We want a window cleaning robot for people in flats and houses who don't want to lean out to do the outside of the glass. It has two round turning pads, holds on by suction and walks over the pane. You set it on the glass with one hand, start it at the machine or with our infrared remote, and see from indoors how it's doing. Plan on 50,000 a year.

It works on upright glass at 0 to 40 °C, in panes from 400 mm square. Keep it under 1.2 kg and within 105 mm of the glass, so it passes behind shutters and bars. Wet cloths and hanging cord add about 150 g; with those on, it must press itself to the glass with at least three times its weight. A square metre should take about seven minutes. If the mains fails it stays up for 20 minutes with that same press, also with the battery aged to 80 %. A stray press of the start button must never drop it. The safety rope is 4 mm polyester; take 750 N for a 2 m fall. It uses the usual 145 mm round cloths with an elastic hem, changed without tools. The adapter is bought in: 24 V, 3.75 A, a 5.5 x 2.5 barrel plug with an M8 x 0.75 union nut. We'll rate the robot at 80 W.

We assemble in house. Around us are toolmakers and moulders for plastics and rubber, die casters, press shops, sheet metal and CNC shops, gear cutters, extruders, textile and foam converters, and electronics assemblers.

---

**What the glass asks for**

- Press: 1.2 kg plus 0.15 kg weighs 13.2 N, so three times that is 40 N, on the battery too.
- Scrubbing: the fan chosen below presses one cloth with 28 N; x friction of 0.6 x 60 mm = 1.0 N m. Very dry glass may take 1.5.
- Walking: one disc stands as a pivot while the body swings round it. With the body level, its weight, at an expected 1.05 kg plus 0.15, asks 11.8 N x 73 mm = 0.86 N m, and about 1.0 if most of the load is cord hanging from the far end.
- A fall: 750 N at the rope's eye.
- Pace: a square metre in 7 minutes, in strips overlapped to 145 mm, means 16 mm/s. At 73 rpm each spot then gets about eleven turns of cloth.

**Design decisions**

1. **One fan between the discs.** The discs stand 146 mm apart, which leaves 1 mm between the cloths and makes the robot 291 long. Two fans would save the duct, but a gear wheel and shaft fill the middle of each disc. One fan stacked over a gear case would bring the cover to about 100 mm. In the middle, fan and hood end at 82 and the cap at 92. The price is that a leak at one disc weakens both.

2. **A skewed duct.** It is 34 wide and 15 high, and draws through windows in the base floor, inside each disc's lip seal. It is turned 12 degrees: straight, its wall at x = 19 would run into the spur gear chambers, which begin near 13.

3. **A 60 mm closed radial impeller at 27,000 rpm.** Inside their rims two 112 mm discs have 0.0197 m², so 40 N needs 2.0 kPa; suction under the cloths' edges adds about a tenth to the press. An axial fan of this size falls far short. A 70 mm impeller would hit the drive motors, which lie about 32 mm from the middle at its level. The tip runs at 85 m/s, and I expect 2.6 kPa. Rim stress is about 1,360 kg/m³ x 85² = 10 MPa, against about 100 for moist PA6-GF30. Two rings on the shroud and two collars on the lid run in each other with 0.35 mm gaps. I estimate that a third of the 2.7 l/s still leaks back there.

4. **Flat motors, one spur pair and a worm.** Upright motors with spur gears would reach about 80 mm from the glass, and 100:1 takes three or four stages. Here 12:48 teeth and a two-start worm on 50 teeth give 4 x 25 = 100. A single start would have a lead angle of 6.4 degrees and pass about 55 %; two starts have 12.8 degrees and about 70 %, or 68 % with the spur pair. The worm doesn't lock itself, so the cloths hold the body's place and the controller shorts a resting motor.

   | One disc | Running | Peak |
   |---|---|---|
   | Needed | 1.0 N m | 1.5 N m |
   | Motor | 25 mN m | 36 mN m |
   | At the disc, x 100 x 0.68 | 1.7 N m | 2.4 N m |

   At peak the worm's thrust is 2.4 N m / 25.6 mm = 94 N, taken by the flanged ball bearing at one end or the other, depending on which way the disc turns; the bearing's axial limit is still to be checked with its maker. The nylon shaft's 9 mm square sees about 16 MPa in torsion. It runs in a 12 x 21 and an 8 x 16 ball bearing.

5. **Steel behind the motors.** A 1.5 mm plate holds each motor by its face, so no plastic has to clamp the warm can. Fan exhaust blows past the cans.

6. **Cloths that come off by hand.** Each cloth stretches over a PP ring, which snaps on the disc with four hooks. The pointed ends of twelve vanes fall between 60 teeth of the ring, so it seats at any angle. Each vane carries 2.4 N m / 12 / 52 mm = 4 N.

7. **The rope's eye belongs to the base.** If only the two ribs to the rear gear case carried 750 N, their 43 mm² would see 17 MPa, against about 50 for PC-ABS. The base is gated beside the eye, so the melt is still hot where it closes round the hole.

8. **A low cover with a high spine.** The fan needs the height; elsewhere the deck lies at 64 to 69. One hand holds the spine by the recesses in its flanks, about 50 mm apart. Air leaves by 18 slots in each flank, about 500 mm² together, at under 4 m/s. The slotted backs are separate grilles, so the cover needs only a plain window in each flank.

9. **A supply that keeps the fan alive.** A four-cell 0.7 Ah pack runs the fan at 24,000 rpm, for about 2.1 kPa on 1.4 A. Its rocker switch works a transistor with no firmware between. The start button stops the discs and never the fan. With the battery switch off, nothing starts.

10. **Few wires to the cover.** Jack, button and battery switch leads lie in clips under the deck. Two plugs leave the cover, on loops that let it stand beside the base. No wire crosses a turning joint. A silicone tube joins duct and pressure sensor.

**Making, at 50,000 a year**

- Injection moulded: base and duct lid in PC-ABS; cover, grilles, cap, button, bezel and discs in ABS; lamp window in PC; cloth rings in PP.
- Fan mount and hood: moulded PC, since I expect the motor can near 110 °C in a 40 °C room.
- Impeller and shroud: moulded PA6-GF30, welded ultrasonically.
- Output shafts: PA6-GF30, moulded on end, so no seam runs along the journals.
- Gears: acetal. Spur gears are moulded; worm wheels are moulded as blanks and hobbed.
- Worms: brass, turned in one chucking. Motor plates: stamped galvanised steel.
- Lip seals in nitrile and the side flap in silicone: pressed from weighed charges.
- Gasket, battery tape and window film: die cut. Cloths: formed microfibre.
- Three FR4 boards: etched and soldered by an electronics assembler.
- Bought: motors, bearings, battery, jack, switches, button pad, lamps, connectors, sensor and its tube, elastic and 35 screws.

**Assembly**

1. Bond the lip seals under the base.
2. Bring each motor, on its plate, into mesh with its worm in a nest; lower the pair in.
3. Press wheel and bearings on each shaft and lower it into mesh.
4. Screw down the lid with its gasket. It traps plates, worms and shafts.
5. Add the fan, built aside, and its hood; then battery, main board and tube.
6. Fit out the cover, plug in its two leads and close it with six screws from below.
7. Screw on the discs and snap on the cloths.

For service, cloths and discs come off first, since they hide the cover's screws; then the cover, hood, fan and main board. The gears lie under the lid.

**Check against the brief**

- Height from the glass: met by the robot itself, 92 mm against 105. The adapter's plug stands up from 70, which leaves 35 mm for plug and cord: to be tested.
- Remote and view from indoors: fine on the inside of a pane. On the outside the lamps face away from the room: missed. Before release, lamps and an infrared receiver must also look at the glass, from the base's floor at the waist, where the round cloths leave a wedge free. Still to be worked out are a watertight window there, a board that clears the drive motor, and its lead and plug, as the panel plug's eight ways are all taken. The remote's reach through the glass is to be tested.
- Mass: 1.05 kg estimated, to be weighed.
- 400 mm pane: fits at 291 mm long; walking there is to be tested.
- Press of three times the weight: without the share of the cloths' edges, 51 N on 11.8 N is 4.3 times, and 41 N on the battery is 3.5. Both rest on the fan's expected pressure, to be tested.
- 20 minutes without mains: 0.7 Ah / 1.4 A = 30 minutes new and 24 at 80 %; to be tested, above all at 0 °C. Both count from a full pack, so the controller must check the charge before a start.
- Seven minutes a square metre: to be tested.
- Rope: 17 MPa in the ribs; the wall outside the hole, about 4 mm thick, takes the pull first and is still to be worked out; drop test to follow.
- Set on the glass with one hand: the recesses give a grip about 50 mm wide; to be tried with wet hands.
- Start button: met, it leaves the fan running.
- Cloths: met, 145 mm, changed by hand.
- Adapter: the plug fits. Fan 1.2 A, both drives limited to 2.25 A and charging at 0.3 A make 3.75 A, which would leave nothing for the controller's 0.02 A. So the controller must pause charging while the drives together draw over 1.9 A, which isn't in the model yet. Up to there the robot takes 1.2 + 1.9 + 0.3 + 0.02 = 3.42 A, and at full peak 1.2 + 2.25 + 0.02 = 3.47 A. That leaves only 0.28 A, so this need isn't shown to be met until the fan's expected 1.2 A is measured; if it draws more, the drives' limit must come down.
- 80 W: met in normal scrubbing, 2.9 A x 24 V = 70 W with the battery charging; exceeded in short peaks, up to 3.47 A x 24 V = 83 W. A rating counts the mean over normal running, so these peaks ask for no further change.
- 0 to 40 °C: the fan motor's heat is to be tested, and the battery's too, as lithium cells may usually be charged only up to about 45 °C.

The model still lacks three changes named above: the lamps and infrared receiver that look at the glass from the base's floor, the pause in charging, and the check of the charge.

Weak spots: with the body level, the pivot cloth also carries the weight, 12 N of its 28 N x 0.6 = 17 N of grip. That leaves it about 0.7 N m for turning, against up to 1.0 needed. The drag of the scrubbing disc has to supply the rest, so it must turn the right way; that is the first trial, on slippery glass too. Below a friction of 12 / 28 = 0.43 the pivot slides under the weight alone; if wet glass gives less, the cloth or the fan's pressure must change. There are no encoders; a gyroscope gives the body's angle, and motor current tells of the frame.

design.py (build123d, millimetres) builds the pieces and their assembly, and ends with product, the parts list, where each made piece names the folder of its shop programs. Its other words: bodies: what moves as one, the first standing still; joins: how the copies of a body hold; joints: a tree, each at 0 in the pose drawn; holds_by: the pair that keeps a setting, or hand, or load; stops: copies that meet at the end of a range; couples: gears, screws, belts and cables; cables: drawn only; order: each copy with the way it comes from, and how far; show: about six seconds of the product at work; yearly: how many are made in a year; spec: the ratings, loads, sizes and flows of such a product; drives: what moves each axis. Part 1 of 3:

FILE: design.py
"""Twin-disc window cleaning robot. z points away from the glass, +y toward the lamp end."""

import functools
import math

from build123d import *


# Housing in plan
DISC_Y = 73  # each disc axis from the middle
LOBE_R, WAIST = 66.5, 60  # radius of the lobes and half the width between them, at the seam
WAIST_R = (DISC_Y**2 + WAIST**2 - LOBE_R**2) / (2 * (LOBE_R - WAIST))
END_Y = DISC_Y + LOBE_R
WALL, DRAFT = 2, 1

# Levels above the glass
BASE_Z, SEAM_Z, DECK_Z, CROWN_Z = 20, 36, 64, 91
FLOOR_Z = BASE_Z + WALL
SPLIT_Z = 37  # worm axes, and the face between base and duct lid

# Cover: rows are (distance in from the seam, height)
SKIRT = [(0, SEAM_Z), (1.4, 48.3), (3, 50.3), (4.4, 59), (10.5, DECK_Z)]
DECK = [(38, 67.4), (58, 68.6)]  # the deck rises straight to the first row and levels out at the second
DOME_R_ALONG, DOME_R_ACROSS = 360, 106
FLANK_X, FLANK_R, FLANK_Z, FLANK_DRAFT = 30, 170, 86.5, 4  # hollow sides of the spine, at their top edge
BAY_Y, BAY_HALF, BAY_FLARE, BAY_R, BAY_Z, BAY_DRAFT = 57, 16.5, 19, 7, 68, 8  # recess at each end, at its foot
RIDGE_R, FOOT_R, CREASE_R = 1.8, 2, 1.2
VENT_HALF, VENT_DEEP, VENT_FLOOR_Z, VENT_END_Z, VENT_TOP_Z = 48.5, 5, 68.5, 76, 83
VENT_SLOPE = 30  # the ceiling of the recess falls toward the slots
GRILLE_T, GRILLE_STOP_Y, GRILLE_PLAY = 1.6, 24, 0.15  # the back of each recess is a piece of its own, so that no solid bar sinks under the ridge
SLOTS, SLOT_PITCH, SLOT_W, SLOT_Z, SLOT_END_H, SLOT_MID_H = 18, 4.8, 2.2, 70.5, 4.3, 8.6
RING_FOOT_D, RING_TOP_D, RING_Z = 38.4, 33.4, 91.8
CAP_D, CAP_Z, CAP_T = 31.4, 90.2, 1.8
CAP_HOLE_D, CAP_CATCH_Z, CAP_HOOK_W, CAP_PLAY = 26, 85, 8, 0.2
WINDOW_Y0, WINDOW_Y1, WINDOW_TIP_Y, WINDOW_HALF0, WINDOW_HALF1 = 71, 102, 107, 15, 23.5
WINDOW_Z, WINDOW_TILT, WINDOW_T = 68.2, 3.8, 1.5  # top at the inner edge; it falls toward the end
LAMP_Y, LAMP_PITCH, LAMP_D = 92, 10, 3
FILM_T, LAMP_HOLE_D, LAMP_STAND = 0.25, 3.8, 1.7  # the lamps stand on their legs in holes of the window, under a clear film
FILM_Y = (WINDOW_TIP_Y - WINDOW_Y0) / 2
BUTTON_Y, BUTTON_D, BUTTON_TOP_Z = -87, 11.4, 71.5
BEZEL_D, BEZEL_TOP_D, BEZEL_FOOT_Z, BEZEL_TOP_Z = 18, 13.6, 68.4, 70.4
BEZEL_SEAT_Z, BEZEL_FLANGE, BUTTON_STOP_Z, BUTTON_FLANGE, BUTTON_FLANGE_T = 65.2, 1.5, 67.5, 1.3, 1.2
BUTTON_PLAY, BUTTON_STROKE, PAD_D, PAD_T = 0.3, 1, 6, 2  # under its stop; until its skirt lands on the board; rubber pad
JACK_Y, JACK_SEAT_Z, JACK_TOP_Z, JACK_THREAD = -114, 65.6, 70.4, 8
JACK_PITCH, JACK_NUT_AF, JACK_NUT_T = 0.75, 10, 2
JACK_SHOULDER_Z, JACK_BODY_L, JACK_TAG_X = 63.4, 9, 2.5
JACK_HEX, JACK_HEX_T = 10, 2  # its flange lies in a pocket, so that the plug's nut can't turn it
ROPE_Y, ROPE_D, GROOVE_W, GROOVE_Y, GROOVE_Z, GROOVE_R = -132.7, 5, 11, -134, 42.3, 0.8
NOTCH_W, NOTCH_Z = 13, 27.5
ROPE_RIB_PITCH = 6  # two ribs carry the pull of the rope's eye
FLAP_X, FLAP_Y, FLAP_W, FLAP_L, FLAP_Z, FLAP_T = -43.5, 9, 16, 31, 65.4, 1.6
FLAP_TAB, FLAP_TAB_D, PLINTH_W, PLINTH_L = (-6, -8), 13, 15, 39
WELL_Y, WELL_W, WELL_L, WELL_Z, WELL_WALL = 14, 12, 17, 60.5, 1.5  # the battery switch sits in a well under the flap
STUD, STUD_D, STUD_HEAD_D = (3.5, -11), 2.6, 3.8  # the flap swings aside on it
CLIP_X, CLIP_Z, CLIP_SLOT, CLIP_BARB = 44, 55.7, 1.7, 0.2  # wire clips under the deck
CLIPS = [(CLIP_X, -48), (CLIP_X, -8), (CLIP_X, 26), (-CLIP_X, 48)]

# Base
BASE_TAPER, BASE_WALL, BASE_EDGE_R = 1, 2.3, 1.2
TONGUE_T, TONGUE_H, SEAM_PLAY = 1, 2, 0.2  # half-lap at the seam
POD_X0, POD_X1, POD_R, POD_Z = 34, 55, 74.5, 15.5  # bellies in the wedges between the discs
TOWER_R, TOWER_ANGLE, WAIST_TOWER, TOWER_Z = 56.5, 55, (51, -31), 48  # six cover screws
TOWERS = [(sx * TOWER_R * math.sin(math.radians(TOWER_ANGLE)), sy * (DISC_Y + TOWER_R * math.cos(math.radians(TOWER_ANGLE))))
          for sx in (1, -1) for sy in (1, -1)] + [(s * WAIST_TOWER[0], s * WAIST_TOWER[1]) for s in (1, -1)]
BOSS_D, PILOT_D, FILLED_PILOT_D, CLEAR_D = 6.2, 2.3, 2.5, 3.4  # for 2.9 thread-forming screws
SMALL_BOSS_D, SMALL_PILOT_D, SMALL_CLEAR_D = 4.8, 1.7, 2.7  # for 2.2 screws

# Disc drives, in a frame on the disc axis: x toward the worm, the motor toward -y
SKEW = -2  # turns each motor clear of the waist
DRIVES = [Rot(0, 0, a) * Pos(0, DISC_Y) * Rot(0, 0, SKEW) for a in (0, 180)]
SPUR_MODULE, PINION_TEETH, SPUR_TEETH, SPUR_SHIFT, SPUR_BACKLASH, SPUR_W = 0.5, 12, 48, 0.3, 0.03, 5  # first stage
MODULE, TEETH, STARTS, PRESSURE_ANGLE, BACKLASH, WHEEL_W = 1, 50, 2, 20, 0.1, 8  # second stage
RATIO = SPUR_TEETH / PINION_TEETH * TEETH / STARTS
WORM_PITCH_D, WORM_X, MOTOR_X = 9, 30.2, 45.3  # right hand
LEAD_ANGLE = math.asin(STARTS * MODULE / WORM_PITCH_D)
WORM_LEAD = STARTS * math.pi * MODULE / math.cos(LEAD_ANGLE)
WHEEL_R = MODULE * TEETH / 2 / math.cos(LEAD_ANGLE)
WORM_D, WORM_ROOT_D, WORM_TIP_GAP = WORM_PITCH_D + 2 * MODULE, WORM_PITCH_D - 2.5 * MODULE, 0.75
THREAD_END, THREAD_CHAMFER, COLLAR_END, WORM_COLLAR_D = 7.5, 1.2, 14.5, 6.4  # each way from the mesh; the collars touch the inner rings only
WORM_JOURNAL_D, WORM_FAR, STUB_FROM, WORM_NEAR, STUB_D, CENTRE_D = 4.98, 19.5, 19.7, 26, 4.5, 2  # the stub is knurled for the spur gear
SPUR_BORE_D, SPUR_HUB_D, SPUR_WEB, SPUR_RIM_R = 4.42, 8.6, 2, 9.4
POCKET_R, TROUGH_W, TROUGH_HALF, SEAT_WALL, POCKET_TOP_Z, ROOF_RIBS = 27.4, 14.4, 15.65, 3.35, 44, 6
CHAMBER_X0, CHAMBER_X1, CHAMBER_TOP_Z, CHAMBER_ROOF = 17, 52.5, 50, 1.5  # room of the spur gears
PLATE_T, PLATE_LAP, PLATE_TOP_Z, PLATE_R, PLATE_LIP_X = 1.5, 1.5, 49.8, 1, 30.5  # the motor's plate is wedged in slots of base and lid
WORM_BEARING, INNER_RING_D = (5, 11, 5, 12.5, 1), 7  # bore, outside, length, flange, its thickness
LOWER_BEARING, UPPER_BEARING = (12, 21, 5), (8, 16, 5)  # bore, outside, width
LOWER_BEARING_Z, UPPER_BEARING_Z, END_PLAY, SEAT_PLAY, UPPER_BOSS_Z = 18.5, 39.8, 0.3, 0.24, 47
CRUSH_RIBS, CRUSH_R, CRUSH = 6, 0.6, 0.04  # ribs in the moulded seats centre and grip the outer rings
COLLAR_Z, LOWER_BOSS_TOP_Z, LOWER_BOSS_Z = LOWER_BEARING_Z + LOWER_BEARING[2], LOWER_BEARING_Z + LOWER_BEARING[2] + 1, LOWER_BEARING_Z - 1.3
LUG, LUG_Z, HUB_TOP_Z, COLLAR_D, WHEEL_SQUARE, WEB_T, WHEEL_RIM = 9, 8, 16, 14.8, 10, 2.4, 3.9
SQUARE_GRIP, JOURNAL_GRIP = 0.08, 0.04  # both squares are pressed into their tapered sockets, and both bearings onto the shaft
SHAFT_SHOULDER_Z, WHEEL_SEAT_Z, WHEEL_TOP_Z = HUB_TOP_Z + 0.3, COLLAR_Z + WALL, SPLIT_Z + WEB_T / 2
MOTOR_Y, MOTOR_D, MOTOR_L, MOTOR_SHAFT_D, MOTOR_SHAFT_L, PINION_W = -29, 27.7, 47, 2.3, 9, 6.6  # can size 395
MOTOR_BOSS_D, MOTOR_SCREW_R, MOTOR_CLEAR_D, MOTOR_TAG_R, MOTOR_TAG_L, CRADLE_Y = 10, 8, 2.7, 9, 5, -50
LID_PINS = [(DRIVES[0] * Pos(0, 33.5)).position, (DRIVES[1] * Pos(13, 31)).position]  # one way round only
LID_PIN_D = 3

# Duct and fan
DUCT_SKEW, DUCT_HALF_W, DUCT_HALF_L, DUCT_END_R, INLET_R = 12, 17, 52, 31.3, 40
GASKET_W, GASKET_T, GASKET_ROOM, GASKET_PLAY, LIP_T, LIP_H = 3, 2, 1.35, 0.2, 1, 2.2  # the gasket lies between two lips of the lid
POCKET_SCREWS, DUCT_SCREWS = [(45, 10), (45, -11.5), (-24.5, 24.5)], [(24.5, 3), (-24.5, 43)]  # in the frames of drive and duct
LID_SCREWS = [*[(place * Pos(at)).position for place in DRIVES for at in POCKET_SCREWS], *[(Rot(0, 0, DUCT_SKEW + a) * Pos(at)).position for a in (0, 180) for at in DUCT_SCREWS]]
LID_TOP_Z = SPLIT_Z + WALL
FORK, FORK_GAP, FORK_Z = (23, 45), 6, 58  # two pegs on the lid guide the motor and battery leads
EYE_D, EYE_COLLAR_Z = 25.6, 42.4
MAZE_T, MAZE_GAP, MAZE_END = 1.3, 0.35, 0.8  # two collars of the lid and two rings of the shroud run in each other
IMPELLER_D, BLADES, BLADE_T, BACK_Z, BACK_T, IMPELLER_HUB_Z = 60, 9, 1.2, 51.5, 1.5, 45.5
SHROUD_EYE_Z, SHROUD_RIM_Z, SHROUD_T = 44.5, 47.5, 1.5
SHROUD_EYE_D, SHROUD_FOOT_Z = EYE_D + 2 * (MAZE_T + MAZE_GAP), LID_TOP_Z + MAZE_END
FAN_MOTOR_D, FAN_MOTOR_L, FAN_MOTOR_Z, FAN_SHAFT_D, FAN_BOSS_D, FAN_SCREW_X = 28, 22, 58, 3, 8, 9.5
MOUNT_R, MOUNT_T, MOUNT_TOP_Z, MOUNT_RIBS, MOUNT_RIB_TURN, SLEEVE_Z = 32.5, 1.8, 58.5, 6, 8, 68
FAN_POSTS = [(39 * math.cos(math.radians(a)), 39 * math.sin(math.radians(a))) for a in (80, 140, 260, 320)]
HOOD_T, HOOD_FOOT_R, HOOD_TOP_R, HOOD_TOP_Z = 1.5, 21.4, 19, 82.2
HOOD_SLOTS, HOOD_SLOT_W, HOOD_SLOT_R0, HOOD_SLOT_R1 = 16, 3.2, 15, 29
BARB, BARB_D, BARB_Z = (-19, 42), 3, 48  # pressure tapping
TUBE_BORE, TUBE_D = 2.5, 5  # stretched a quarter over both spigots

# Discs and cloths
NECK_R, NECK_TOP_Z = 50, 17.7
LAND_R, LAND_Z = 45, 16.6  # the seal's lip runs here
SEAL_R0, SEAL_R1, SEAL_H, SEAL_PLAY = 42.6, 44.6, 2.2, 0.05  # its body is bonded in a groove of the base
SEAL_LIP_R, SEAL_LIP_T, SEAL_BEND = 48.3, 0.95, 0.5  # the lip is drawn unbent; it follows the land, and suction presses it down with 2 N
RIM_R, RIM_Z, RIM_TOP_Z, GUARD_R, VANES, VANE_T, DISC_T = 56, 5, 11.5, 27, 12, 1.2, 1.8
RING_R0, RING_PLAY, HOOKS, HOOK_W, HOOK_BARB, RIM_CHAMFER = 51, 0.25, 4, 8, 0.6, 0.9
CROWN_TEETH, CROWN_R, CROWN_SLOT, CROWN_EAVES_Z, CROWN_RIDGE_Z = 60, 53, 1.45, 7.2, 9.2  # the vanes' pointed ends fall between gabled teeth of the ring at any angle
PIPS, PIP_R, PIP_H = 24, 60, 0.7  # pips under the ring drive the cloth
CLOTH_D, CLOTH_H, CLOTH_T, CLOTH_FOOT_R = 145, 16.5, 3, 7.5  # the pile is one smooth skin
HEM_R, HEM_DIP, ELASTIC_R, ELASTIC_W, ELASTIC_T = 56.5, 0.38, 57.8, 3, 1

# Electrics
BOARD_T, BOARD_Z, BOARD_HALF, BOARD_Y0, BOARD_Y1 = 1.6, 49.5, 39, 62, 116
BOARD_TOP_Z = BOARD_Z + BOARD_T
BOARD_WING_X, BOARD_WING_Y = -43, 96  # keeps the tall capacitor clear of the lamp board
BOARD_POSTS = [(-35, 79), (-29, 112), (34, 107)]
SENSOR, SENSOR_W, SENSOR_H, SENSOR_PORT_Z = (-31, 67), 7, 3.5, 9.5
SMALL_BOARD_Z = 57.7  # lamp and switch boards
SMALL_BOARD_TOP_Z = SMALL_BOARD_Z + BOARD_T
LAMP_BOARD, LAMP_BOSS_X, LAMP_PADS, LAMP_LEGS = (58, 22), 25.5, (7, 8.5), 2.54
BUTTON_PADS, ROCKER_PADS = (17, -8.5), (-17, -8.5)  # the wires of both switches end on the lamp board
SWITCH_BOARD, SWITCH_BOSS_X, SWITCH_PADS, SWITCH_LEGS = (38, 22), 15, (14, 8), (6.5, 4.5)
SWITCH_H, SWITCH_BODY_H, SWITCH_TRAVEL = 5, 3.5, 0.25
PAD_Z = SMALL_BOARD_TOP_Z + SWITCH_H + PAD_T
ROCKER_RIM, ROCKER_CUT, ROCKER_DEEP, ROCKER_TILT = (15, 10.5, 1.5), (13.5, 8.5), 10.5, 11  # snap-in rocker switch
ROCKER_TAB, ROCKER_TAB_PITCH = (0.8, 2.8, 6), 5
BATTERY, BATTERY_AT, BATTERY_PLAY = (24, 52, 25), (45, -68), 1  # its cells lie flat, with free room above them to swell
TAPE, TAPE_R, TAPE_T = (20, 46), 2, 1
# JST side-entry headers: pitch, body beyond the end pins, height, body before and behind the pins, hole
JST = {"XH": (2.5, 2.45, 6.1, 9.2, 2.3, 1), "PH": (2, 1.95, 4.8, 6.25, 1.35, 0.75), "VH": (3.96, 1.95, 8.5, 13.4, 2, 1.7)}
BOARD_IN_L, BOARD_IN_H = 5.8, 2.8  # JST SJN board-in connector, from its pins to its mouth
PLUG_OUT = 2.5  # a plug stands this far out of its header
# series, ways, x along the board, turn: 0 at the inner edge, 180 at the outer one
SOCKETS = {"battery": ("XH", 3, -18, 0), "rear motor": ("XH", 2, -8, 0), "fan": ("XH", 4, 3.5, 0),
           "front motor": ("XH", 2, 22, 0), "jack": ("VH", 2, 31.5, 0), "panel": ("PH", 8, -9, 180)}

UP = (Align.CENTER, Align.CENTER, Align.MIN)
DOWN = (Align.CENTER, Align.CENTER, Align.MAX)


def tan(degrees):
    return math.tan(math.radians(degrees))


def drafted(sketch, z0, z1, angle=DRAFT):
    """The sketch at z0, narrowing by the draft angle toward z1."""
    solid = Solid.extrude_taper(sketch.face(), (0, 0, abs(z1 - z0)), angle)
    return Pos(0, 0, z0) * (solid if solid.center().Z * (z1 - z0) > 0 else solid.mirror(Plane.XY))


def peg(d, root, tip, angle=DRAFT):
    """A boss or core pin, d across at its tip, that thickens toward its root."""
    length = abs(tip - root)
    place = Plane((0, 0, root), x_dir=(1, 0, 0), z_dir=(0, 0, math.copysign(1, tip - root)))
    return Solid.make_cone(d / 2 + length * tan(angle), d / 2, length, place)


def rod(d, z0, z1):
    return Solid.make_cylinder(d / 2, abs(z1 - z0), Plane.XY.offset(min(z0, z1)))


def pilot(d, mouth, floor):
    """A drafted hole for a thread-forming screw, d across where the screw grips."""
    return peg(d - 2 * (abs(floor - mouth) - 1.5 * d) * tan(0.55), mouth, floor, 0.55)


def turned(*points):
    """A solid of revolution about z through (radius, height) points."""
    with BuildPart() as part:
        with BuildSketch(Plane.XZ):
            with BuildLine():
                Polyline(*points, close=True)
            make_face()
        revolve(axis=Axis.Z)
    return part.part


def hexagon(across_flats):
    with BuildSketch() as outline:
        RegularPolygon(across_flats / 2, 6, major_radius=False)
    return outline.sketch


def plan(inset):
    """The waisted outline of the housing, so far inside the seam."""
    meet = math.atan2(DISC_Y, WAIST + WAIST_R)
    x, y = (LOBE_R - inset) * math.cos(meet), DISC_Y - (LOBE_R - inset) * math.sin(meet)
    with BuildSketch() as outline:
        with BuildLine():
            ThreePointArc((x, -y), (WAIST - inset, 0), (x, y))
            ThreePointArc((x, y), (0, END_Y - inset), (-x, y))
            ThreePointArc((-x, y), (inset - WAIST, 0), (-x, -y))
            ThreePointArc((-x, -y), (0, inset - END_Y), (x, -y))
        make_face()
    return outline.sketch


def round_the_plan(section):
    """A section (x: distance in from the seam, y: height) carried round the housing and filled in the middle."""
    meet = math.degrees(math.atan2(DISC_Y, WAIST + WAIST_R))
    face = Pos(0, DISC_Y) * Rot(0, 0, -meet) * Plane((LOBE_R, 0, 0), x_dir=(-1, 0, 0), z_dir=(0, 1, 0)).location * section.face()
    lobe = Solid.revolve(face, 180 + 2 * meet, Axis((0, DISC_Y, 0), (0, 0, 1)))
    side = Solid.revolve(face, 2 * meet, Axis((WAIST + WAIST_R, 0, 0), (0, 0, 1)))
    inner = section.edges().sort_by(Axis.X)[-1].bounding_box()
    with BuildPart() as body:
        with PolarLocations(0, 2):
            add([lobe, side])
        extrude(Pos(0, 0, inner.min.Y) * plan(round(inner.max.X, 3)), inner.size.Y, dir=(0, 0, 1))
    return body.part


def inward(rows, wall):
    """The rows of a section, moved into the housing by a wall."""
    ways = [(Vector(b) - Vector(a)).normalized() for a, b in zip(rows, rows[1:])]
    normals = [Vector(w.Y, -w.X) for w in (ways[0], *ways, ways[-1])]
    return [Vector(p) + (a + b) * (wall / (1 + a.dot(b))) for p, a, b in zip(rows, normals, normals[1:])]


def skirt(wall):
    """Two bands with a ledge between them, and the shoulder, which runs on past the deck."""
    shoulder = Vector(SKIRT[-1]) * 1.8 - Vector(SKIRT[-2]) * 0.8
    *rows, clear = inward([*SKIRT[:-1], shoulder, shoulder + (10, 15)], wall)  # the last row passes over the spine's ridges
    with BuildSketch() as section:
        with BuildLine():
            foot = rows[0] + (rows[0] - rows[1]) * (0.1 if wall else 0)
            FilletPolyline(foot, *rows[1:], radius=CREASE_R)
            Polyline(rows[-1], clear, (clear.X, CROWN_Z + 5), (30, CROWN_Z + 5), (30, foot.Y), foot)
        make_face()
    return round_the_plan(section.sketch)


def deck(wall):
    """The gently crowned floor of the two scoops and the two end bays."""
    start = Vector(SKIRT[-1]) * 1.5 - Vector(DECK[0]) * 0.5
    with BuildSketch() as section:
        with BuildLine():
            slope = Line(start, DECK[0])
            TangentArc(*DECK, tangent=slope % 1)
            Polyline(DECK[1], (DECK[1][0], BASE_Z), (start.X, BASE_Z), start)
        make_face()
    return Pos(0, 0, -wall) * round_the_plan(section.sketch)


def flank(depth, angle=FLANK_DRAFT):
    """What is taken off the +x side of the spine, so much deeper than its flank."""
    return Pos(FLANK_X + FLANK_R, 0) * peg(2 * (FLANK_R + depth - (FLANK_Z - SPLIT_Z) * tan(angle)), CROWN_Z + 8, SPLIT_Z, angle)


def bay(wall):
    """The flared recess at the +y end."""
    low, reach = SPLIT_Z + 15, 100
    with BuildSketch() as outline:
        wide = BAY_HALF + reach * tan(BAY_FLARE)
        Polygon((-BAY_HALF, BAY_Y), (BAY_HALF, BAY_Y), (wide, BAY_Y + reach), (-wide, BAY_Y + reach), align=None)
        fillet(outline.vertices().group_by(Axis.Y)[0], BAY_R)
        offset(amount=wall + (CROWN_Z + 5 - BAY_Z) * tan(BAY_DRAFT), kind=Kind.INTERSECTION)
    return drafted(outline.sketch, CROWN_Z + 5, low, BAY_DRAFT)


def spine(wall):
    """The X-shaped back: a dome, less two flanks and two bays."""
    with BuildPart() as back:
        with BuildSketch(Plane.XZ):
            with Locations((0, CROWN_Z - DOME_R_ACROSS)):
                Circle(DOME_R_ACROSS - wall)
            with Locations((0, CROWN_Z)):
                Rectangle(130, 100, mode=Mode.INTERSECT)
        revolve(back.pending_faces.pop().rotate(hinge := Axis((0, 0, CROWN_Z - DOME_R_ALONG), (1, 0, 0)), -25), hinge, 50)
        split(bisect_by=Plane.XY.offset(SKIRT[-2][1] - 4))
        with PolarLocations(0, 2):
            add([flank(wall), bay(wall)], mode=Mode.SUBTRACT)
        if not wall:
            dome = back.faces().filter_by(GeomType.TORUS)[0]
            fillet([e for e in dome.edges() if e.position_at(0.5).Z > DECK_Z], RIDGE_R)
    return back.part


@functools.cache
def hull(wall):
    """The cover as one solid; with a wall, the room inside it."""
    with BuildPart() as body:
        add(deck(wall))
        add(spine(wall))
        if not wall:
            fillet(body.edges(Select.NEW), FOOT_R)  # the spine flows into the deck
        add(skirt(wall), mode=Mode.INTERSECT)
    return body.part


def vent_prism(wall):
    """The floor and the ends of the finger recess in the +x flank, or the back of their wall."""
    end, top, reach = VENT_END_Z + 0.4, VENT_TOP_Z + 0.4, FLANK_X + 15
    with BuildSketch() as outline:
        with BuildLine():
            Polyline((VENT_HALF, end), (VENT_HALF, VENT_FLOOR_Z), (-VENT_HALF, VENT_FLOOR_Z), (-VENT_HALF, end))
            ThreePointArc((-VENT_HALF, end), (0, top), (VENT_HALF, end))
        make_face()
        fillet(outline.vertices().group_by(Axis.Y)[1], 2.5)
        fillet(outline.vertices().group_by(Axis.Y)[0], 1)
        offset(amount=wall + (reach - FLANK_X) * tan(DRAFT))
    return Plane.YZ * drafted(outline.sketch, reach, FLANK_X - 12)


def vent_ceiling(wall):
    """All that lies under the arched, sloping ceiling of the recess, or under the back of its wall."""
    out = FLANK_R - math.sqrt(FLANK_R**2 - VENT_HALF**2) + (FLANK_Z - VENT_END_Z) * tan(FLANK_DRAFT)  # the flank is hollow, so its ends stand further out
    half, lift = VENT_HALF + 0.3 + wall, wall / math.cos(math.radians(VENT_SLOPE))
    end, top = VENT_END_Z - out * tan(VENT_SLOPE) + lift - wall / 2, VENT_TOP_Z - 0.15 + lift
    with BuildPart() as under:
        with BuildSketch(Plane.YZ.offset(FLANK_X)) as arch:
            with BuildLine():
                Polyline((half, end), (half, SEAM_Z), (-half, SEAM_Z), (-half, end))
                ThreePointArc((-half, end), (0, top), (half, end))
            make_face()
            fillet(arch.vertices().group_by(Axis.Y)[1], 3 + wall)
        extrude(amount=20, dir=(1, 0, tan(VENT_SLOPE)), both=True)
    return under.part


def vent_slots():
    """The exhaust slots of the +x flank; their tops follow the arch of the recess."""
    half = (SLOTS - 1) * SLOT_PITCH / 2
    with BuildPart() as slots:
        with BuildSketch(Plane.YZ.offset(FLANK_X - 12)):
            for k in range(SLOTS):
                y = k * SLOT_PITCH - half
                high = SLOT_MID_H - (SLOT_MID_H - SLOT_END_H) * (y / half) ** 2
                with Locations((y, SLOT_Z + high / 2)):
                    SlotOverall(high, SLOT_W, rotation=90)
        extrude(amount=20)
    return slots.part


def vent_wall(depth):
    """All that lies outside the slotted wall, so far behind its face."""
    return flank(VENT_DEEP + depth, 2 * DRAFT)


def vent(wall, back):
    """The recess as far as this back, or with a wall its outside."""
    with BuildPart() as recess:
        add(vent_prism(wall))
        add(back, mode=Mode.INTERSECT)
        add(vent_ceiling(wall), mode=Mode.INTERSECT)
    return recess.part


def grille_ribs():
    """Two ribs guide the grille up behind the +x flank, and two stop it"""
    guide = VENT_HALF + GRILLE_T + GRILLE_PLAY + 0.8
    with BuildPart() as ribs:
        for s in (1, -1):
            add(rib(FLANK_X - 3.5, s * GRILLE_STOP_Y, FLANK_X + 1, s * GRILLE_STOP_Y, CROWN_Z, VENT_END_Z, 1))
        add(vent_ceiling(GRILLE_T), mode=Mode.SUBTRACT)
        for s in (1, -1):
            add(rib(FLANK_X + 3.5, s * guide, FLANK_X + 9, s * guide, CROWN_Z, VENT_FLOOR_Z, 1))
    return ribs.part


def slot_to_end(width, y):
    """A round-ended channel that opens toward the jack end."""
    with BuildSketch() as channel:
        with Locations((0, y - 10)):
            SlotCenterToCenter(20, width, rotation=90)
    return channel.sketch


WINDOW_PLACE = Pos(0, WINDOW_Y0, WINDOW_Z) * Rot(-WINDOW_TILT, 0, 0)


def window_plan(grow):
    with BuildSketch() as pane:
        with BuildLine():
            far = WINDOW_Y1 - WINDOW_Y0
            Polyline((WINDOW_HALF1, far), (WINDOW_HALF0, 0), (-WINDOW_HALF0, 0), (-WINDOW_HALF1, far))
            ThreePointArc((-WINDOW_HALF1, far), (0, WINDOW_TIP_Y - WINDOW_Y0), (WINDOW_HALF1, far))
        make_face()
        if grow:
            offset(amount=grow, kind=Kind.INTERSECTION)
        fillet(pane.vertices(), 1.5 + max(grow, 0))
    return pane.sketch


def flap_plan(width, length, corner=2.5):
    with BuildSketch() as outline:
        RectangleRounded(width, length, corner)
    return outline.sketch


def wire_clip():
    """Two fingers that hang from the deck; wires snap in between them along y"""
    slot = CLIP_SLOT / 2
    with BuildPart() as clip:
        with BuildSketch(Plane.XZ):
            Polygon((slot - 0.08, DECK_Z), (slot, CLIP_Z + 1.3), (slot - CLIP_BARB, CLIP_Z + 0.7), (slot + 0.15, CLIP_Z), (slot + 1.25, CLIP_Z), (slot + 1.4, DECK_Z), align=None)
            mirror(about=Plane.YZ)
        extrude(amount=3, both=True)
        add(rib(-4, 0, 4, 0, DECK_Z, CLIP_Z, 4), mode=Mode.INTERSECT)
    return clip.part


def cover_shell():
    """The cover without the windows of the two finger recesses."""
    lamp_bosses = [(s * LAMP_BOSS_X, LAMP_Y) for s in (1, -1)]
    switch_bosses = [(s * SWITCH_BOSS_X, BUTTON_Y) for s in (1, -1)]
    with BuildPart() as room:
        add(hull(WALL))
        add(Pos(FLAP_X, FLAP_Y) * drafted(flap_plan(PLINTH_W - 2 * WALL, PLINTH_L - 2 * WALL), SKIRT[-2][1], FLAP_Z - WALL))
        with PolarLocations(0, 2):
            add(grille_ribs(), mode=Mode.SUBTRACT)
        add(drafted(slot_to_end(GROOVE_W + 2 * WALL + 1.2, GROOVE_Y), DECK_Z + 4, GROOVE_Z - WALL, 1.5), mode=Mode.SUBTRACT)
        add(WINDOW_PLACE * drafted(window_plan(2.2), 0, -WINDOW_T - 1.5, 8), mode=Mode.SUBTRACT)
        add(peg(CAP_D + 2, CROWN_Z, CAP_Z - WALL - 0.6), mode=Mode.SUBTRACT)
        add(peg(CAP_HOLE_D + 3.2, CROWN_Z, CAP_CATCH_Z), mode=Mode.SUBTRACT)  # collar for the cap's hooks
        add(Pos(0, BUTTON_Y) * peg(BEZEL_D + 4, DECK_Z + 4, BEZEL_SEAT_Z), mode=Mode.SUBTRACT)
        add(Pos(0, JACK_Y) * peg(JACK_HEX + 5, DECK_Z + 3, JACK_SHOULDER_Z - JACK_HEX_T), mode=Mode.SUBTRACT)
        add(Pos(FLAP_X, WELL_Y) * drafted(flap_plan(WELL_W + 2 * WELL_WALL, WELL_L + 2 * WELL_WALL), DECK_Z + 1, WELL_Z - WELL_WALL), mode=Mode.SUBTRACT)
        with Locations(*CLIPS):
            add(wire_clip(), mode=Mode.SUBTRACT)
        with Locations(*TOWERS):
            add(peg(BOSS_D, DECK_Z + 2, TOWER_Z), mode=Mode.SUBTRACT)
        with Locations(*lamp_bosses, *switch_bosses):
            add(peg(SMALL_BOSS_D, DECK_Z + 4, SMALL_BOARD_TOP_Z), mode=Mode.SUBTRACT)
    with BuildPart() as cover:
        add(hull(0))
        add(drafted(slot_to_end(GROOVE_W + 0.8, GROOVE_Y), DECK_Z + 3, GROOVE_Z, 1.2), mode=Mode.SUBTRACT)  # groove over the rope's hole
        fillet(cover.edges(Select.NEW), GROOVE_R)
        add(turned((0, CAP_Z - 2), (RING_FOOT_D / 2 + 0.6, CAP_Z - 2), (RING_FOOT_D / 2, CAP_Z - 0.9), (RING_TOP_D / 2, RING_Z), (0, RING_Z)))
        add(Pos(FLAP_X, FLAP_Y) * drafted(flap_plan(PLINTH_W + 0.8, PLINTH_L + 0.8, 4), DECK_Z - 3, FLAP_Z, 5))  # level plinth for the flap
        add(Pos(0, JACK_Y) * peg(12, DECK_Z, JACK_SEAT_Z, 30))
        add(room.part, mode=Mode.SUBTRACT)
        add(drafted(plan(BASE_WALL - TONGUE_T - SEAM_PLAY), SEAM_Z - 0.5, SEAM_Z + TONGUE_H + SEAM_PLAY, 3), mode=Mode.SUBTRACT)
        add(Pos(0, ROPE_Y) * rod(ROPE_D, GROOVE_Z - WALL - 1, GROOVE_Z), mode=Mode.SUBTRACT)
        fillet(cover.edges(Select.NEW).sort_by(Axis.Z)[-1], 0.5)  # the rope bends over this mouth
        # seats of cap, window, bezel, jack and flap
        add([peg(CAP_D + 0.4, RING_Z + 1, CAP_Z), peg(CAP_HOLE_D, CAP_Z + 1, CAP_CATCH_Z - 0.2, 0.5)], mode=Mode.SUBTRACT)
        add([WINDOW_PLACE * drafted(window_plan(0.62), 2, -WINDOW_T, 6), WINDOW_PLACE * drafted(window_plan(-1.5), -1, -WINDOW_T - 2, 6)], mode=Mode.SUBTRACT)
        add(Pos(0, BUTTON_Y) * peg(BEZEL_D + 0.2, BEZEL_TOP_Z, BEZEL_SEAT_Z - 1, 0.5), mode=Mode.SUBTRACT)
        with Locations((0, JACK_Y)):
            add([peg(12.4, JACK_SEAT_Z + 2, JACK_SEAT_Z, 30), rod(JACK_THREAD + 0.2, DECK_Z - 3, JACK_TOP_Z), drafted(hexagon(JACK_HEX + 0.35), DECK_Z - 3, JACK_SHOULDER_Z)], mode=Mode.SUBTRACT)
        with Locations((FLAP_X, FLAP_Y)):
            add(drafted(flap_plan(FLAP_W + 0.6, FLAP_L + 0.6), FLAP_Z + 2, FLAP_Z, 3), mode=Mode.SUBTRACT)
            add(Pos(STUD) * rod(STUD_D, FLAP_Z - WALL - 1, FLAP_Z), mode=Mode.SUBTRACT)
        with Locations((FLAP_X, WELL_Y)):
            add(drafted(flap_plan(WELL_W, WELL_L, 1.5), FLAP_Z, WELL_Z), mode=Mode.SUBTRACT)
            with Locations((0, 0, WELL_Z)):
                Box(*ROCKER_CUT[::-1], WELL_WALL, align=DOWN, mode=Mode.SUBTRACT)
        with Locations(*TOWERS):
            add(pilot(PILOT_D, TOWER_Z, DECK_Z - 2.2), mode=Mode.SUBTRACT)
        with Locations(*lamp_bosses, *switch_bosses):
            add(pilot(SMALL_PILOT_D, SMALL_BOARD_TOP_Z, DECK_Z + 1.2), mode=Mode.SUBTRACT)
    return cover.part


def make_cover():
    with BuildPart() as cover:
        add(cover_shell())
        with PolarLocations(0, 2):
            add(vent(0, flank(WALL + 0.5)), mode=Mode.SUBTRACT)
    return cover.part


GRILLE_PLACE = Plane.YZ.location


def grille_hollow(depth):
    """The recess with its slots, which go so far into its wall."""
    with BuildPart() as hollow:
        add(vent_slots())
        add(vent_wall(depth), mode=Mode.INTERSECT)
        add(vent(0, vent_wall(0)))
    return hollow.part


def make_grille():
    """Slotted back of a finger recess, open toward +z; its rim is cemented to the inside of the flank."""
    own = GRILLE_PLACE.inverse()
    with BuildPart() as grille:
        add(own * vent(GRILLE_T, vent_wall(GRILLE_T)))
        add([own * flank(WALL), own * grille_hollow(GRILLE_T + 0.5)], mode=Mode.SUBTRACT)
    return grille.part


def cap_hook_section():
    r, catch = CAP_HOLE_D / 2 - 0.1, CAP_CATCH_Z - CAP_PLAY
    return [(r - 1.1, CAP_Z + 0.5), (r, CAP_Z + 0.5), (r, catch), (r + 0.5, catch), (r + 0.5, catch - 0.4), (r - 0.4, catch - 1.9), (r - 0.95, catch - 1.9)]


def cap_hook_band():
    return rib(-2 * CAP_D, 0, 2 * CAP_D, 0, CAP_Z + 1, CAP_CATCH_Z - 3, CAP_HOOK_W)


def make_cap():
    with BuildPart() as hooks:
        add(turned(*cap_hook_section()))
        add(cap_hook_band(), mode=Mode.INTERSECT)
    with BuildPart() as cap:
        add(peg(CAP_D, CAP_Z, CAP_Z + CAP_T))
        fillet(cap.edges().sort_by(Axis.Z)[-1], 0.5)
        add(hooks.part)
    return cap.part


def make_window():
    with BuildPart() as window:
        add(drafted(window_plan(0), 0, FILM_T - WINDOW_T, 3))
        with Locations((0, LAMP_Y - WINDOW_Y0)):
            with GridLocations(LAMP_PITCH, 0, 3, 1):
                add(peg(LAMP_HOLE_D, FILM_T - WINDOW_T, 0, 3), mode=Mode.SUBTRACT)
    return window.part


def film_plan():
    return Pos(0, -FILM_Y) * window_plan(0.1)


def make_film():
    with BuildPart() as film:
        extrude(film_plan(), FILM_T, dir=(0, 0, 1))
    return film.part


def make_bezel():
    r, bore, room, under = BEZEL_D / 2, BUTTON_D / 2 + 0.25, BUTTON_D / 2 + BUTTON_FLANGE + 0.6, BEZEL_SEAT_Z - BEZEL_FLANGE
    with BuildPart() as bezel:  # its flange and skirt are trapped between cover and switch board
        add(turned((room + 0.15, SMALL_BOARD_TOP_Z), (r, SMALL_BOARD_TOP_Z), (r + 0.1, under), (r + BEZEL_FLANGE, under), (r + BEZEL_FLANGE - 0.03, BEZEL_SEAT_Z),
                   (r + 0.05, BEZEL_SEAT_Z), (r, BEZEL_FOOT_Z), (BEZEL_TOP_D / 2, BEZEL_TOP_Z), (bore, BEZEL_TOP_Z), (bore + 0.04, BUTTON_STOP_Z), (room, BUTTON_STOP_Z)))
    return bezel.part


def make_button():
    r, flange, under = BUTTON_D / 2, BUTTON_STOP_Z - BUTTON_PLAY, BUTTON_TOP_Z - 1.7
    foot, skirt_end = flange - BUTTON_FLANGE_T, SMALL_BOARD_TOP_Z + BUTTON_STROKE
    with BuildPart() as button:
        add(turned((0, under), (r - 1.4, under), (r - 1.3, foot), (r + BUTTON_FLANGE, foot), (r + BUTTON_FLANGE - 0.03, flange), (r + 0.05, flange), (r - 0.03, BUTTON_TOP_Z), (0, BUTTON_TOP_Z)))
        add(turned((1.65, PAD_Z), (PAD_D / 2 - 0.25, PAD_Z), (PAD_D / 2 - 0.18, under), (1.58, under)))  # hollow stem
        add(turned((r - 0.4, skirt_end), (r + 0.6, skirt_end), (r + 0.7, foot), (r - 0.5, foot)))  # skirt that takes a hard press past the switch
        fillet(button.edges().filter_by(GeomType.CIRCLE).sort_by(Axis.Z)[-1], 1.1)
        with Locations((0, 0, BUTTON_TOP_Z + 0.15)):
            Torus(3.5, 0.4, mode=Mode.SUBTRACT)  # ring round the finger face
    return button.part


def make_flap():
    stem, head = STUD_D / 2 - 0.05, STUD_HEAD_D / 2
    with BuildPart() as flap:
        with BuildSketch():
            add(flap_plan(FLAP_W, FLAP_L))
            with Locations(FLAP_TAB):
                Circle(FLAP_TAB_D / 2)
        extrude(amount=FLAP_T)
        fillet(flap.edges().group_by(Axis.Z)[-1], 0.6)
        with Locations((0, WELL_Y - FLAP_Y)):  # hollow plug, squeezed into the well
            add(drafted(flap_plan(WELL_W + 0.3, WELL_L + 0.3, 1.6), 0, -2.5, 4))
            add(drafted(flap_plan(WELL_W - 2.1, WELL_L - 2.1, 0.6), -2.5, 0), mode=Mode.SUBTRACT)
        add(Pos(STUD) * turned((0, 0), (stem, 0), (stem, -WALL - 0.1), (head, -WALL - 0.1), (0.7, -WALL - 2.5), (0, -WALL - 2.5)))
    return flap.part


def between(x0, x1, y0, y1, grow=0, corner=0):
    """A rectangle between these lines, grown by so much."""
    with BuildSketch() as outline:
        with Locations(((x0 + x1) / 2, (y0 + y1) / 2)):
            Rectangle(x1 - x0 + 2 * grow, y1 - y0 + 2 * grow)
        if corner:
            fillet(outline.vertices(), corner)
    return outline.sketch


def pocket_plan(grow=0, wall=0):
    """Room for one wheel and its worm, in the drive's frame; with a wall, its outside."""
    half = TROUGH_HALF + (SEAT_WALL if wall else 0)
    with BuildSketch() as pocket:
        Circle(POCKET_R + wall + grow)
        add(between(WORM_X / 3, WORM_X + TROUGH_W / 2 + wall, -half, half, grow, 0.8 + wall))
    return pocket.sketch


def chamber_plan(grow=0, wall=0):
    """Room for the spur gears, from the worm's near bearing into the motor's plate; with a wall, its outside."""
    front = -TROUGH_HALF - SEAT_WALL
    if wall:
        return between(CHAMBER_X0 - PLATE_LAP - wall, CHAMBER_X1 + PLATE_LAP + wall, MOTOR_Y - wall, front + wall, grow, wall)
    return between(CHAMBER_X0, CHAMBER_X1, MOTOR_Y + PLATE_T / 2, front, grow, 0.5)


def plate_slot(end):
    """A tapered slot from the split, which grips the motor's plate at this height."""
    grow = abs(end - SPLIT_Z) * tan(0.6) - 0.02
    return drafted(between(CHAMBER_X0 - PLATE_LAP, CHAMBER_X1 + PLATE_LAP, MOTOR_Y, MOTOR_Y + PLATE_T, grow), SPLIT_Z, end, 0.6)


def duct_plan(grow):
    """The duct from the inlet over one disc, under the fan, to the inlet over the other."""
    with BuildSketch() as duct:
        Rectangle(2 * (DUCT_HALF_W + grow), 2 * (DUCT_HALF_L + grow), rotation=DUCT_SKEW)
        with Locations((0, DISC_Y), (0, -DISC_Y)):
            Circle(DUCT_END_R - grow, mode=Mode.SUBTRACT)
        fillet(duct.vertices(), 2.5 + grow)
    return duct.sketch


def gasket_plan(play=0):
    """A band over the middle of the duct's wall."""
    with BuildSketch() as gasket:
        add(duct_plan((WALL + GASKET_W) / 2 + play))
        add(duct_plan((WALL - GASKET_W) / 2 - play), mode=Mode.SUBTRACT)
    return gasket.sketch


def lying(d, x, y0, y1):
    """A cylinder on the axis of the worm or the motor, in the drive's frame."""
    return Solid.make_cylinder(d / 2, y1 - y0, Plane((x, y0, SPLIT_Z), z_dir=(0, 1, 0)))


def worm_seats():
    """The far and the near seat of the worm's bearings, half in the base and half in the lid."""
    middle = TROUGH_HALF + SEAT_WALL / 2
    return [lying(WORM_BEARING[1], WORM_X, s * middle - SEAT_WALL, s * middle + SEAT_WALL) for s in (1, -1)]


def pod_plan(inset):
    with BuildSketch() as pod:
        with Locations(((POD_X0 + POD_X1) / 2, 0)):
            Rectangle(POD_X1 - POD_X0 - 2 * inset, DISC_Y)
        with Locations((0, DISC_Y), (0, -DISC_Y)):
            Circle(POD_R + inset, mode=Mode.SUBTRACT)
        fillet(pod.vertices(), 4.5 - inset)
    return pod.sketch


def inlet_plan():
    """Windows through the floor over both discs."""
    with BuildSketch() as reach:
        with Locations((0, DISC_Y), (0, -DISC_Y)):
            Circle(INLET_R)
    with BuildSketch() as inlets:
        add(duct_plan(-1))
        add(reach.sketch, mode=Mode.INTERSECT)
    return inlets.sketch


def rib(x0, y0, x1, y1, z0, z1, thick=1.4, angle=0.6):
    """A drafted rib between two places in plan, rooted at z0."""
    with BuildSketch() as root:
        with Locations(((x0 + x1) / 2, (y0 + y1) / 2)):
            Rectangle(math.hypot(x1 - x0, y1 - y0), thick + 2 * abs(z1 - z0) * tan(angle), rotation=math.degrees(math.atan2(y1 - y0, x1 - x0)))
    return drafted(root.sketch, z0, z1, angle)


def crush_ribs(r, floor, mouth):
    """Half-round ribs with a lead-in, on a circle of this radius."""
    lead_in = mouth + math.copysign(1, floor - mouth)
    with BuildPart() as ribs:
        with PolarLocations(r, CRUSH_RIBS):
            add(turned((0, floor), (CRUSH_R, floor), (CRUSH_R - 0.02, lead_in), (CRUSH_R / 3, mouth), (0, mouth)))
    return ribs.part


def gear_case():
    """The base's half of one gear case, with the motor's cradle, the boss of the lower bearing and the seal's groove"""
    boss = LOWER_BEARING[1] + 2 * WALL
    with BuildPart() as case:
        add([drafted(outline(0.17, WALL), FLOOR_Z - 1, SPLIT_Z, 0.6) for outline in (pocket_plan, chamber_plan)])
        add([drafted(outline(), SPLIT_Z, FLOOR_Z - 1, 0.6) for outline in (pocket_plan, chamber_plan)], mode=Mode.SUBTRACT)
        add([plate_slot(FLOOR_Z), *worm_seats()], mode=Mode.SUBTRACT)
        add(rib(MOTOR_X - 9, CRADLE_Y, MOTOR_X + 9, CRADLE_Y, FLOOR_Z - 1, FLOOR_Z + 4.5))  # takes the can's weight in a knock
        add(lying(MOTOR_D + 0.6, MOTOR_X, MOTOR_Y - MOTOR_L, MOTOR_Y + 0.1), mode=Mode.SUBTRACT)
        add([peg(boss, FLOOR_Z - 1, LOWER_BOSS_TOP_Z), peg(boss, FLOOR_Z - 1, LOWER_BOSS_Z)])
        for r0, r1, deep in ((SEAL_R0 - 1.3, SEAL_R0 - SEAL_PLAY, 1.8), (SEAL_R1 + SEAL_PLAY, SEAL_R1 + 1.2, 1)):
            add(turned((r0, BASE_Z + 0.5), (r0, BASE_Z - deep + 0.3), (r0 + 0.3, BASE_Z - deep), (r1 - 0.3, BASE_Z - deep), (r1, BASE_Z - deep + 0.3), (r1, BASE_Z + 0.5)))
    return case.part


def make_base():
    side = math.degrees(math.atan2(BASE_TAPER, SEAM_Z - BASE_Z))
    (bx, by), (bw, bl, _), off = BATTERY_AT, BATTERY, BATTERY_PLAY + 0.8
    seat, land = (LOWER_BEARING[1] + SEAT_PLAY) / 2, SPLIT_Z - GASKET_ROOM
    with BuildPart() as duct:
        add(drafted(duct_plan(WALL + 0.15), FLOOR_Z - 1, land, 0.6))
        add(drafted(duct_plan(0), land, FLOOR_Z - 1, 0.6), mode=Mode.SUBTRACT)
    with BuildPart() as walls:
        with Locations(*DRIVES):
            add(gear_case())
        extrude(Pos(0, 0, SPLIT_Z - LIP_H - 0.2) * gasket_plan(GASKET_PLAY + LIP_T + 0.45), 2 * LIP_H, dir=(0, 0, 1), mode=Mode.SUBTRACT)  # room for the lid's lips
        add(duct.part)
    with BuildPart() as room:
        add(drafted(plan(BASE_WALL), SEAM_Z + TONGUE_H, FLOOR_Z, side))
        fillet(room.edges().group_by(Axis.Z)[0], 0.8)
        with PolarLocations(0, 2):
            add(drafted(pod_plan(WALL), FLOOR_Z + 1, POD_Z + WALL, 4))
        add(drafted(slot_to_end(NOTCH_W + 2 * WALL + 0.8, ROPE_Y), BASE_Z, NOTCH_Z + WALL, 3), mode=Mode.SUBTRACT)
        add(drafted(slot_to_end(ROPE_D + 6, ROPE_Y), NOTCH_Z, SEAM_Z + TONGUE_H + 1), mode=Mode.SUBTRACT)  # the eye that takes a fall
    with BuildPart() as base:
        add(drafted(plan(0), SEAM_Z, BASE_Z, side))
        fillet(base.edges().group_by(Axis.Z)[0], BASE_EDGE_R)
        add(drafted(plan(BASE_WALL - TONGUE_T), SEAM_Z, SEAM_Z + TONGUE_H, 1.5))
        with PolarLocations(0, 2):
            add(drafted(pod_plan(0), BASE_Z + 1, POD_Z, 4))
        add(room.part, mode=Mode.SUBTRACT)
        add(Pos(0, ROPE_Y) * peg(ROPE_D + 2.8, SEAM_Z, GROOVE_Z - WALL - 0.3))  # the rope bears on base and cover
        with GridLocations(ROPE_RIB_PITCH, 0, 2, 1):  # ribs tie the eye to the floor and to the wall of the rear gear case
            add(rib(0, ROPE_Y + ROPE_D / 2 + 1, 0, -DISC_Y - POCKET_R - WALL / 2, FLOOR_Z - 1, SEAM_Z))
        add(walls.part)
        with Locations(*LID_SCREWS):
            add(peg(BOSS_D, FLOOR_Z - 1, SPLIT_Z, 0.6))
        with Locations(*TOWERS):
            add(peg(BOSS_D + 2.8, FLOOR_Z - 1, TOWER_Z, 0.6))
        with Locations(*BOARD_POSTS):
            add(peg(BOSS_D - 0.2, FLOOR_Z - 1, BOARD_Z, 0.6))
        with Locations(*LID_PINS):
            add([peg(LID_PIN_D + 1, FLOOR_Z - 1, SPLIT_Z, 0.6), turned((0, SPLIT_Z), (LID_PIN_D / 2, SPLIT_Z), (LID_PIN_D / 2, LID_TOP_Z), (1, LID_TOP_Z + 0.8), (0, LID_TOP_Z + 0.8))])
        for s in (1, -1):  # battery pocket
            add(rib(bx - 6, by + s * (bl / 2 + off), bx + 7, by + s * (bl / 2 + off), FLOOR_Z - 1, FLOOR_Z + 10))
            add(rib(bx - bw / 2 - off, by - 4 + s * 13, bx - bw / 2 - off, by - 4 + s * 21, FLOOR_Z - 1, FLOOR_Z + 10))
        add(rib(bx + bw / 2 + off, by - 12, bx + bw / 2 + off, by + 6, FLOOR_Z - 1, FLOOR_Z + 10))
        add(drafted(slot_to_end(NOTCH_W + 0.9, ROPE_Y), BASE_Z - 0.5, NOTCH_Z, 3.5), mode=Mode.SUBTRACT)
        with Locations((-LOBE_R, DISC_Y, SEAM_Z)):
            Box(2 * (BASE_WALL - TONGUE_T) - 0.4, 7, 1, mode=Mode.SUBTRACT)  # room for the cover's gate mark
        add(Pos(0, ROPE_Y) * peg(ROPE_D, NOTCH_Z - 1, GROOVE_Z, 0.6), mode=Mode.SUBTRACT)
        fillet(base.edges(Select.NEW).sort_by(Axis.Z)[0], 1)  # the rope bends over this mouth
        extrude(Pos(0, 0, BASE_Z - 0.5) * inlet_plan(), WALL + 1, dir=(0, 0, 1), mode=Mode.SUBTRACT)
        with Locations(*DRIVES):
            add(turned((0, LOWER_BOSS_Z), (seat - 1.2, LOWER_BOSS_Z), (seat - 1.2, LOWER_BEARING_Z), (seat, LOWER_BEARING_Z), (seat, COLLAR_Z), (seat + 0.5, LOWER_BOSS_TOP_Z), (0, LOWER_BOSS_TOP_Z)),
                mode=Mode.SUBTRACT)
            add(crush_ribs(LOWER_BEARING[1] / 2 + CRUSH_R - CRUSH, LOWER_BEARING_Z, COLLAR_Z))
        with Locations(*LID_SCREWS):
            add(pilot(PILOT_D, SPLIT_Z, FLOOR_Z + 0.5), mode=Mode.SUBTRACT)
        with Locations(*TOWERS):
            add([peg(BOSS_D - 0.2, BASE_Z - 1, TOWER_Z - WALL, 0.6), rod(CLEAR_D, TOWER_Z - WALL, TOWER_Z)], mode=Mode.SUBTRACT)
        with Locations(*BOARD_POSTS):
            add([pilot(PILOT_D, BOARD_Z, BOARD_Z - 12.5), peg(3, BASE_Z, BOARD_Z - 14, 0.6)], mode=Mode.SUBTRACT)  # cored from both ends
    return base.part


def make_gasket():
    with BuildPart() as gasket:
        extrude(gasket_plan(), GASKET_T, dir=(0, 0, 1))
    return gasket.part

def maze_ring(k, root, tip):
    """Ring k of the labyrinth round the fan's eye, counted from the inside"""
    r0, taper = EYE_D / 2 + k * (MAZE_T + MAZE_GAP), abs(tip - root) * tan(0.6) / 2
    return turned((r0 - taper, root), (r0 + MAZE_T + taper, root), (r0 + MAZE_T - taper, tip), (r0 + taper, tip))


def gear_roof():
    """The lid's half of one gear case, with the ribbed seat of the upper bearing"""
    seat, stop = (UPPER_BEARING[1] + SEAT_PLAY) / 2, UPPER_BEARING_Z + UPPER_BEARING[2] + END_PLAY
    with BuildPart() as boss:
        add([peg(UPPER_BEARING[1] + 2 * WALL, POCKET_TOP_Z + 1, end) for end in (UPPER_BEARING_Z, UPPER_BOSS_Z)])
        with PolarLocations(0, ROOF_RIBS, 180 / ROOF_RIBS):
            add(rib(seat + 1, 0, POCKET_R + 0.5, 0, POCKET_TOP_Z + 1, POCKET_TOP_Z - 2.2))
    with BuildPart() as roof:
        add(drafted(pocket_plan(0, WALL), SPLIT_Z, POCKET_TOP_Z + WALL, 0.6))
        add(drafted(chamber_plan(0, WALL), SPLIT_Z, CHAMBER_TOP_Z + CHAMBER_ROOF, 0.6))
        add([drafted(pocket_plan(), SPLIT_Z, POCKET_TOP_Z, 0.6), drafted(chamber_plan(), SPLIT_Z, CHAMBER_TOP_Z, 0.6), plate_slot(CHAMBER_TOP_Z), *worm_seats()], mode=Mode.SUBTRACT)
        add(drafted(between(PLATE_LIP_X, 2 * MOTOR_X, MOTOR_Y - MOTOR_L, MOTOR_Y, 0.25), CHAMBER_TOP_Z + CHAMBER_ROOF, SPLIT_Z, 0.6), mode=Mode.SUBTRACT)  # room for the can
        add(boss.part)
        add(turned((0, UPPER_BEARING_Z), (seat + 0.5, UPPER_BEARING_Z), (seat + 0.03, UPPER_BEARING_Z + 0.7), (seat - 0.015, stop), (seat - 1.2, stop), (seat - 1.2, stop + 0.4), (0, stop + 0.4)), mode=Mode.SUBTRACT)
        add(crush_ribs(UPPER_BEARING[1] / 2 + CRUSH_R - CRUSH, stop, UPPER_BEARING_Z + 0.7))
    return roof.part


def make_lid():
    """Shuts both gear cases and the duct, and carries the fan"""
    beside_motors = 2 * (MOTOR_X + DISC_Y * math.sin(math.radians(SKEW)) - MOTOR_D / 2 - 0.7)
    with BuildPart() as register:  # its ribs centre the fan's mount
        add(turned((MOUNT_R - 1.5, LID_TOP_Z), (MOUNT_R - 0.25, LID_TOP_Z), (MOUNT_R - 0.25, LID_TOP_Z + 2.4), (MOUNT_R - 1.5, LID_TOP_Z + 2.4)))
        add(crush_ribs(MOUNT_R + 0.12 - CRUSH_R, LID_TOP_Z, LID_TOP_Z + 2.4))
        Box(MOUNT_R * 1.5, 4 * MOUNT_R, 2 * CROWN_Z, mode=Mode.INTERSECT)
    with BuildPart() as lid:
        with BuildSketch(Plane.XY.offset(SPLIT_Z)):
            Circle(MOUNT_R + MOUNT_T)
            Rectangle(beside_motors, 4 * MOUNT_R, rotation=SKEW, mode=Mode.INTERSECT)
            for x, y in FAN_POSTS:
                SlotCenterPoint((x * 0.8, y * 0.8), (x, y), BOSS_D + 2)
            add(duct_plan((WALL + GASKET_W) / 2 + GASKET_PLAY + LIP_T))
            for at in (*LID_SCREWS, *LID_PINS):  # an ear for each, toward the nearest disc axis or the duct
                home = min((Vector(0, y) for y in (DISC_Y, -DISC_Y, at.Y if abs(at.Y) < DUCT_HALF_L else 0)), key=lambda p: (p - at).length)
                SlotCenterPoint(at + (home - at).normalized() * 4, at, BOSS_D + 1.4)
            with Locations(*DRIVES):
                add(between(CHAMBER_X0 - 9, CHAMBER_X0 - 2.5, MOTOR_Y - 3, MOTOR_Y + 4))  # web between duct and gear case
                add(pocket_plan(WALL / 2), mode=Mode.SUBTRACT)
                add(chamber_plan(WALL / 2), mode=Mode.SUBTRACT)
        extrude(amount=WALL)
        with Locations(*DRIVES):
            add(gear_roof())
        with BuildSketch(Plane.XY.offset(SPLIT_Z)):
            add(gasket_plan(GASKET_PLAY + LIP_T))
            add(gasket_plan(GASKET_PLAY), mode=Mode.SUBTRACT)
        extrude(amount=LIP_H, dir=(0, 0, -1))
        with Locations(*LID_SCREWS):
            add(rod(CLEAR_D, SPLIT_Z, LID_TOP_Z), mode=Mode.SUBTRACT)
        add(Pos(LID_PINS[0]) * rod(LID_PIN_D + 0.1, SPLIT_Z, LID_TOP_Z), mode=Mode.SUBTRACT)
        with BuildSketch(Plane.XY.offset(SPLIT_Z)):
            with Locations(LID_PINS[1]):
                SlotCenterToCenter(0.8, LID_PIN_D + 0.1, rotation=90)
        extrude(amount=WALL, mode=Mode.SUBTRACT)
        # inlet with its collars, register and posts of the fan
        add([maze_ring(0, SPLIT_Z + 1, EYE_COLLAR_Z), maze_ring(2, SPLIT_Z + 1, EYE_COLLAR_Z), register.part])
        add(turned((0, SPLIT_Z), (EYE_D / 2 + 1.3, SPLIT_Z), (EYE_D / 2 + 0.1, SPLIT_Z + 1.5), (EYE_D / 2 + 0.05, EYE_COLLAR_Z), (0, EYE_COLLAR_Z)), mode=Mode.SUBTRACT)
        with Locations(*FAN_POSTS):
            add(peg(BOSS_D, SPLIT_Z + 1, MOUNT_TOP_Z - WALL, 0.6))
            add(pilot(PILOT_D, MOUNT_TOP_Z - WALL, LID_TOP_Z + 0.5), mode=Mode.SUBTRACT)
        with Locations(BARB):
            add(peg(BARB_D + 0.4, SPLIT_Z + 1, BARB_Z - 5, 3))
            add(peg(BARB_D + 0.1, BARB_Z - 5, BARB_Z))
            add(peg(1.1, SPLIT_Z, BARB_Z, 0.6), mode=Mode.SUBTRACT)
        add(Pos(24, BOARD_Y0 + 3) * peg(2.6, POCKET_TOP_Z + 1, BOARD_Z))  # rest under the plug edge of the main board
        with Locations(FORK):
            with GridLocations(FORK_GAP + 2, 0, 2, 1):
                add(peg(1.8, CHAMBER_TOP_Z + 1, FORK_Z))
    return lid.part


def plate_corners():
    """Outline of the motor's plate about the motor's axis; +y points to the floor."""
    x0, x1, y0, y1 = CHAMBER_X0 - PLATE_LAP - MOTOR_X, CHAMBER_X1 + PLATE_LAP - MOTOR_X, SPLIT_Z - PLATE_TOP_Z, SPLIT_Z - FLOOR_Z
    return [(x0, y0), (x1, y0), (x1, y1), (x0, y1)]


def make_plate():
    """Takes the motor's boss and its two face screws"""
    with BuildPart() as plate:
        with BuildSketch() as blank:
            Polygon(*plate_corners(), align=None)
            fillet(blank.vertices(), PLATE_R)
            Circle(MOTOR_BOSS_D / 2 + 0.05, mode=Mode.SUBTRACT)
            with GridLocations(0, 2 * MOTOR_SCREW_R, 1, 2):
                Circle(MOTOR_CLEAR_D / 2, mode=Mode.SUBTRACT)
        extrude(amount=PLATE_T)
    return plate.part
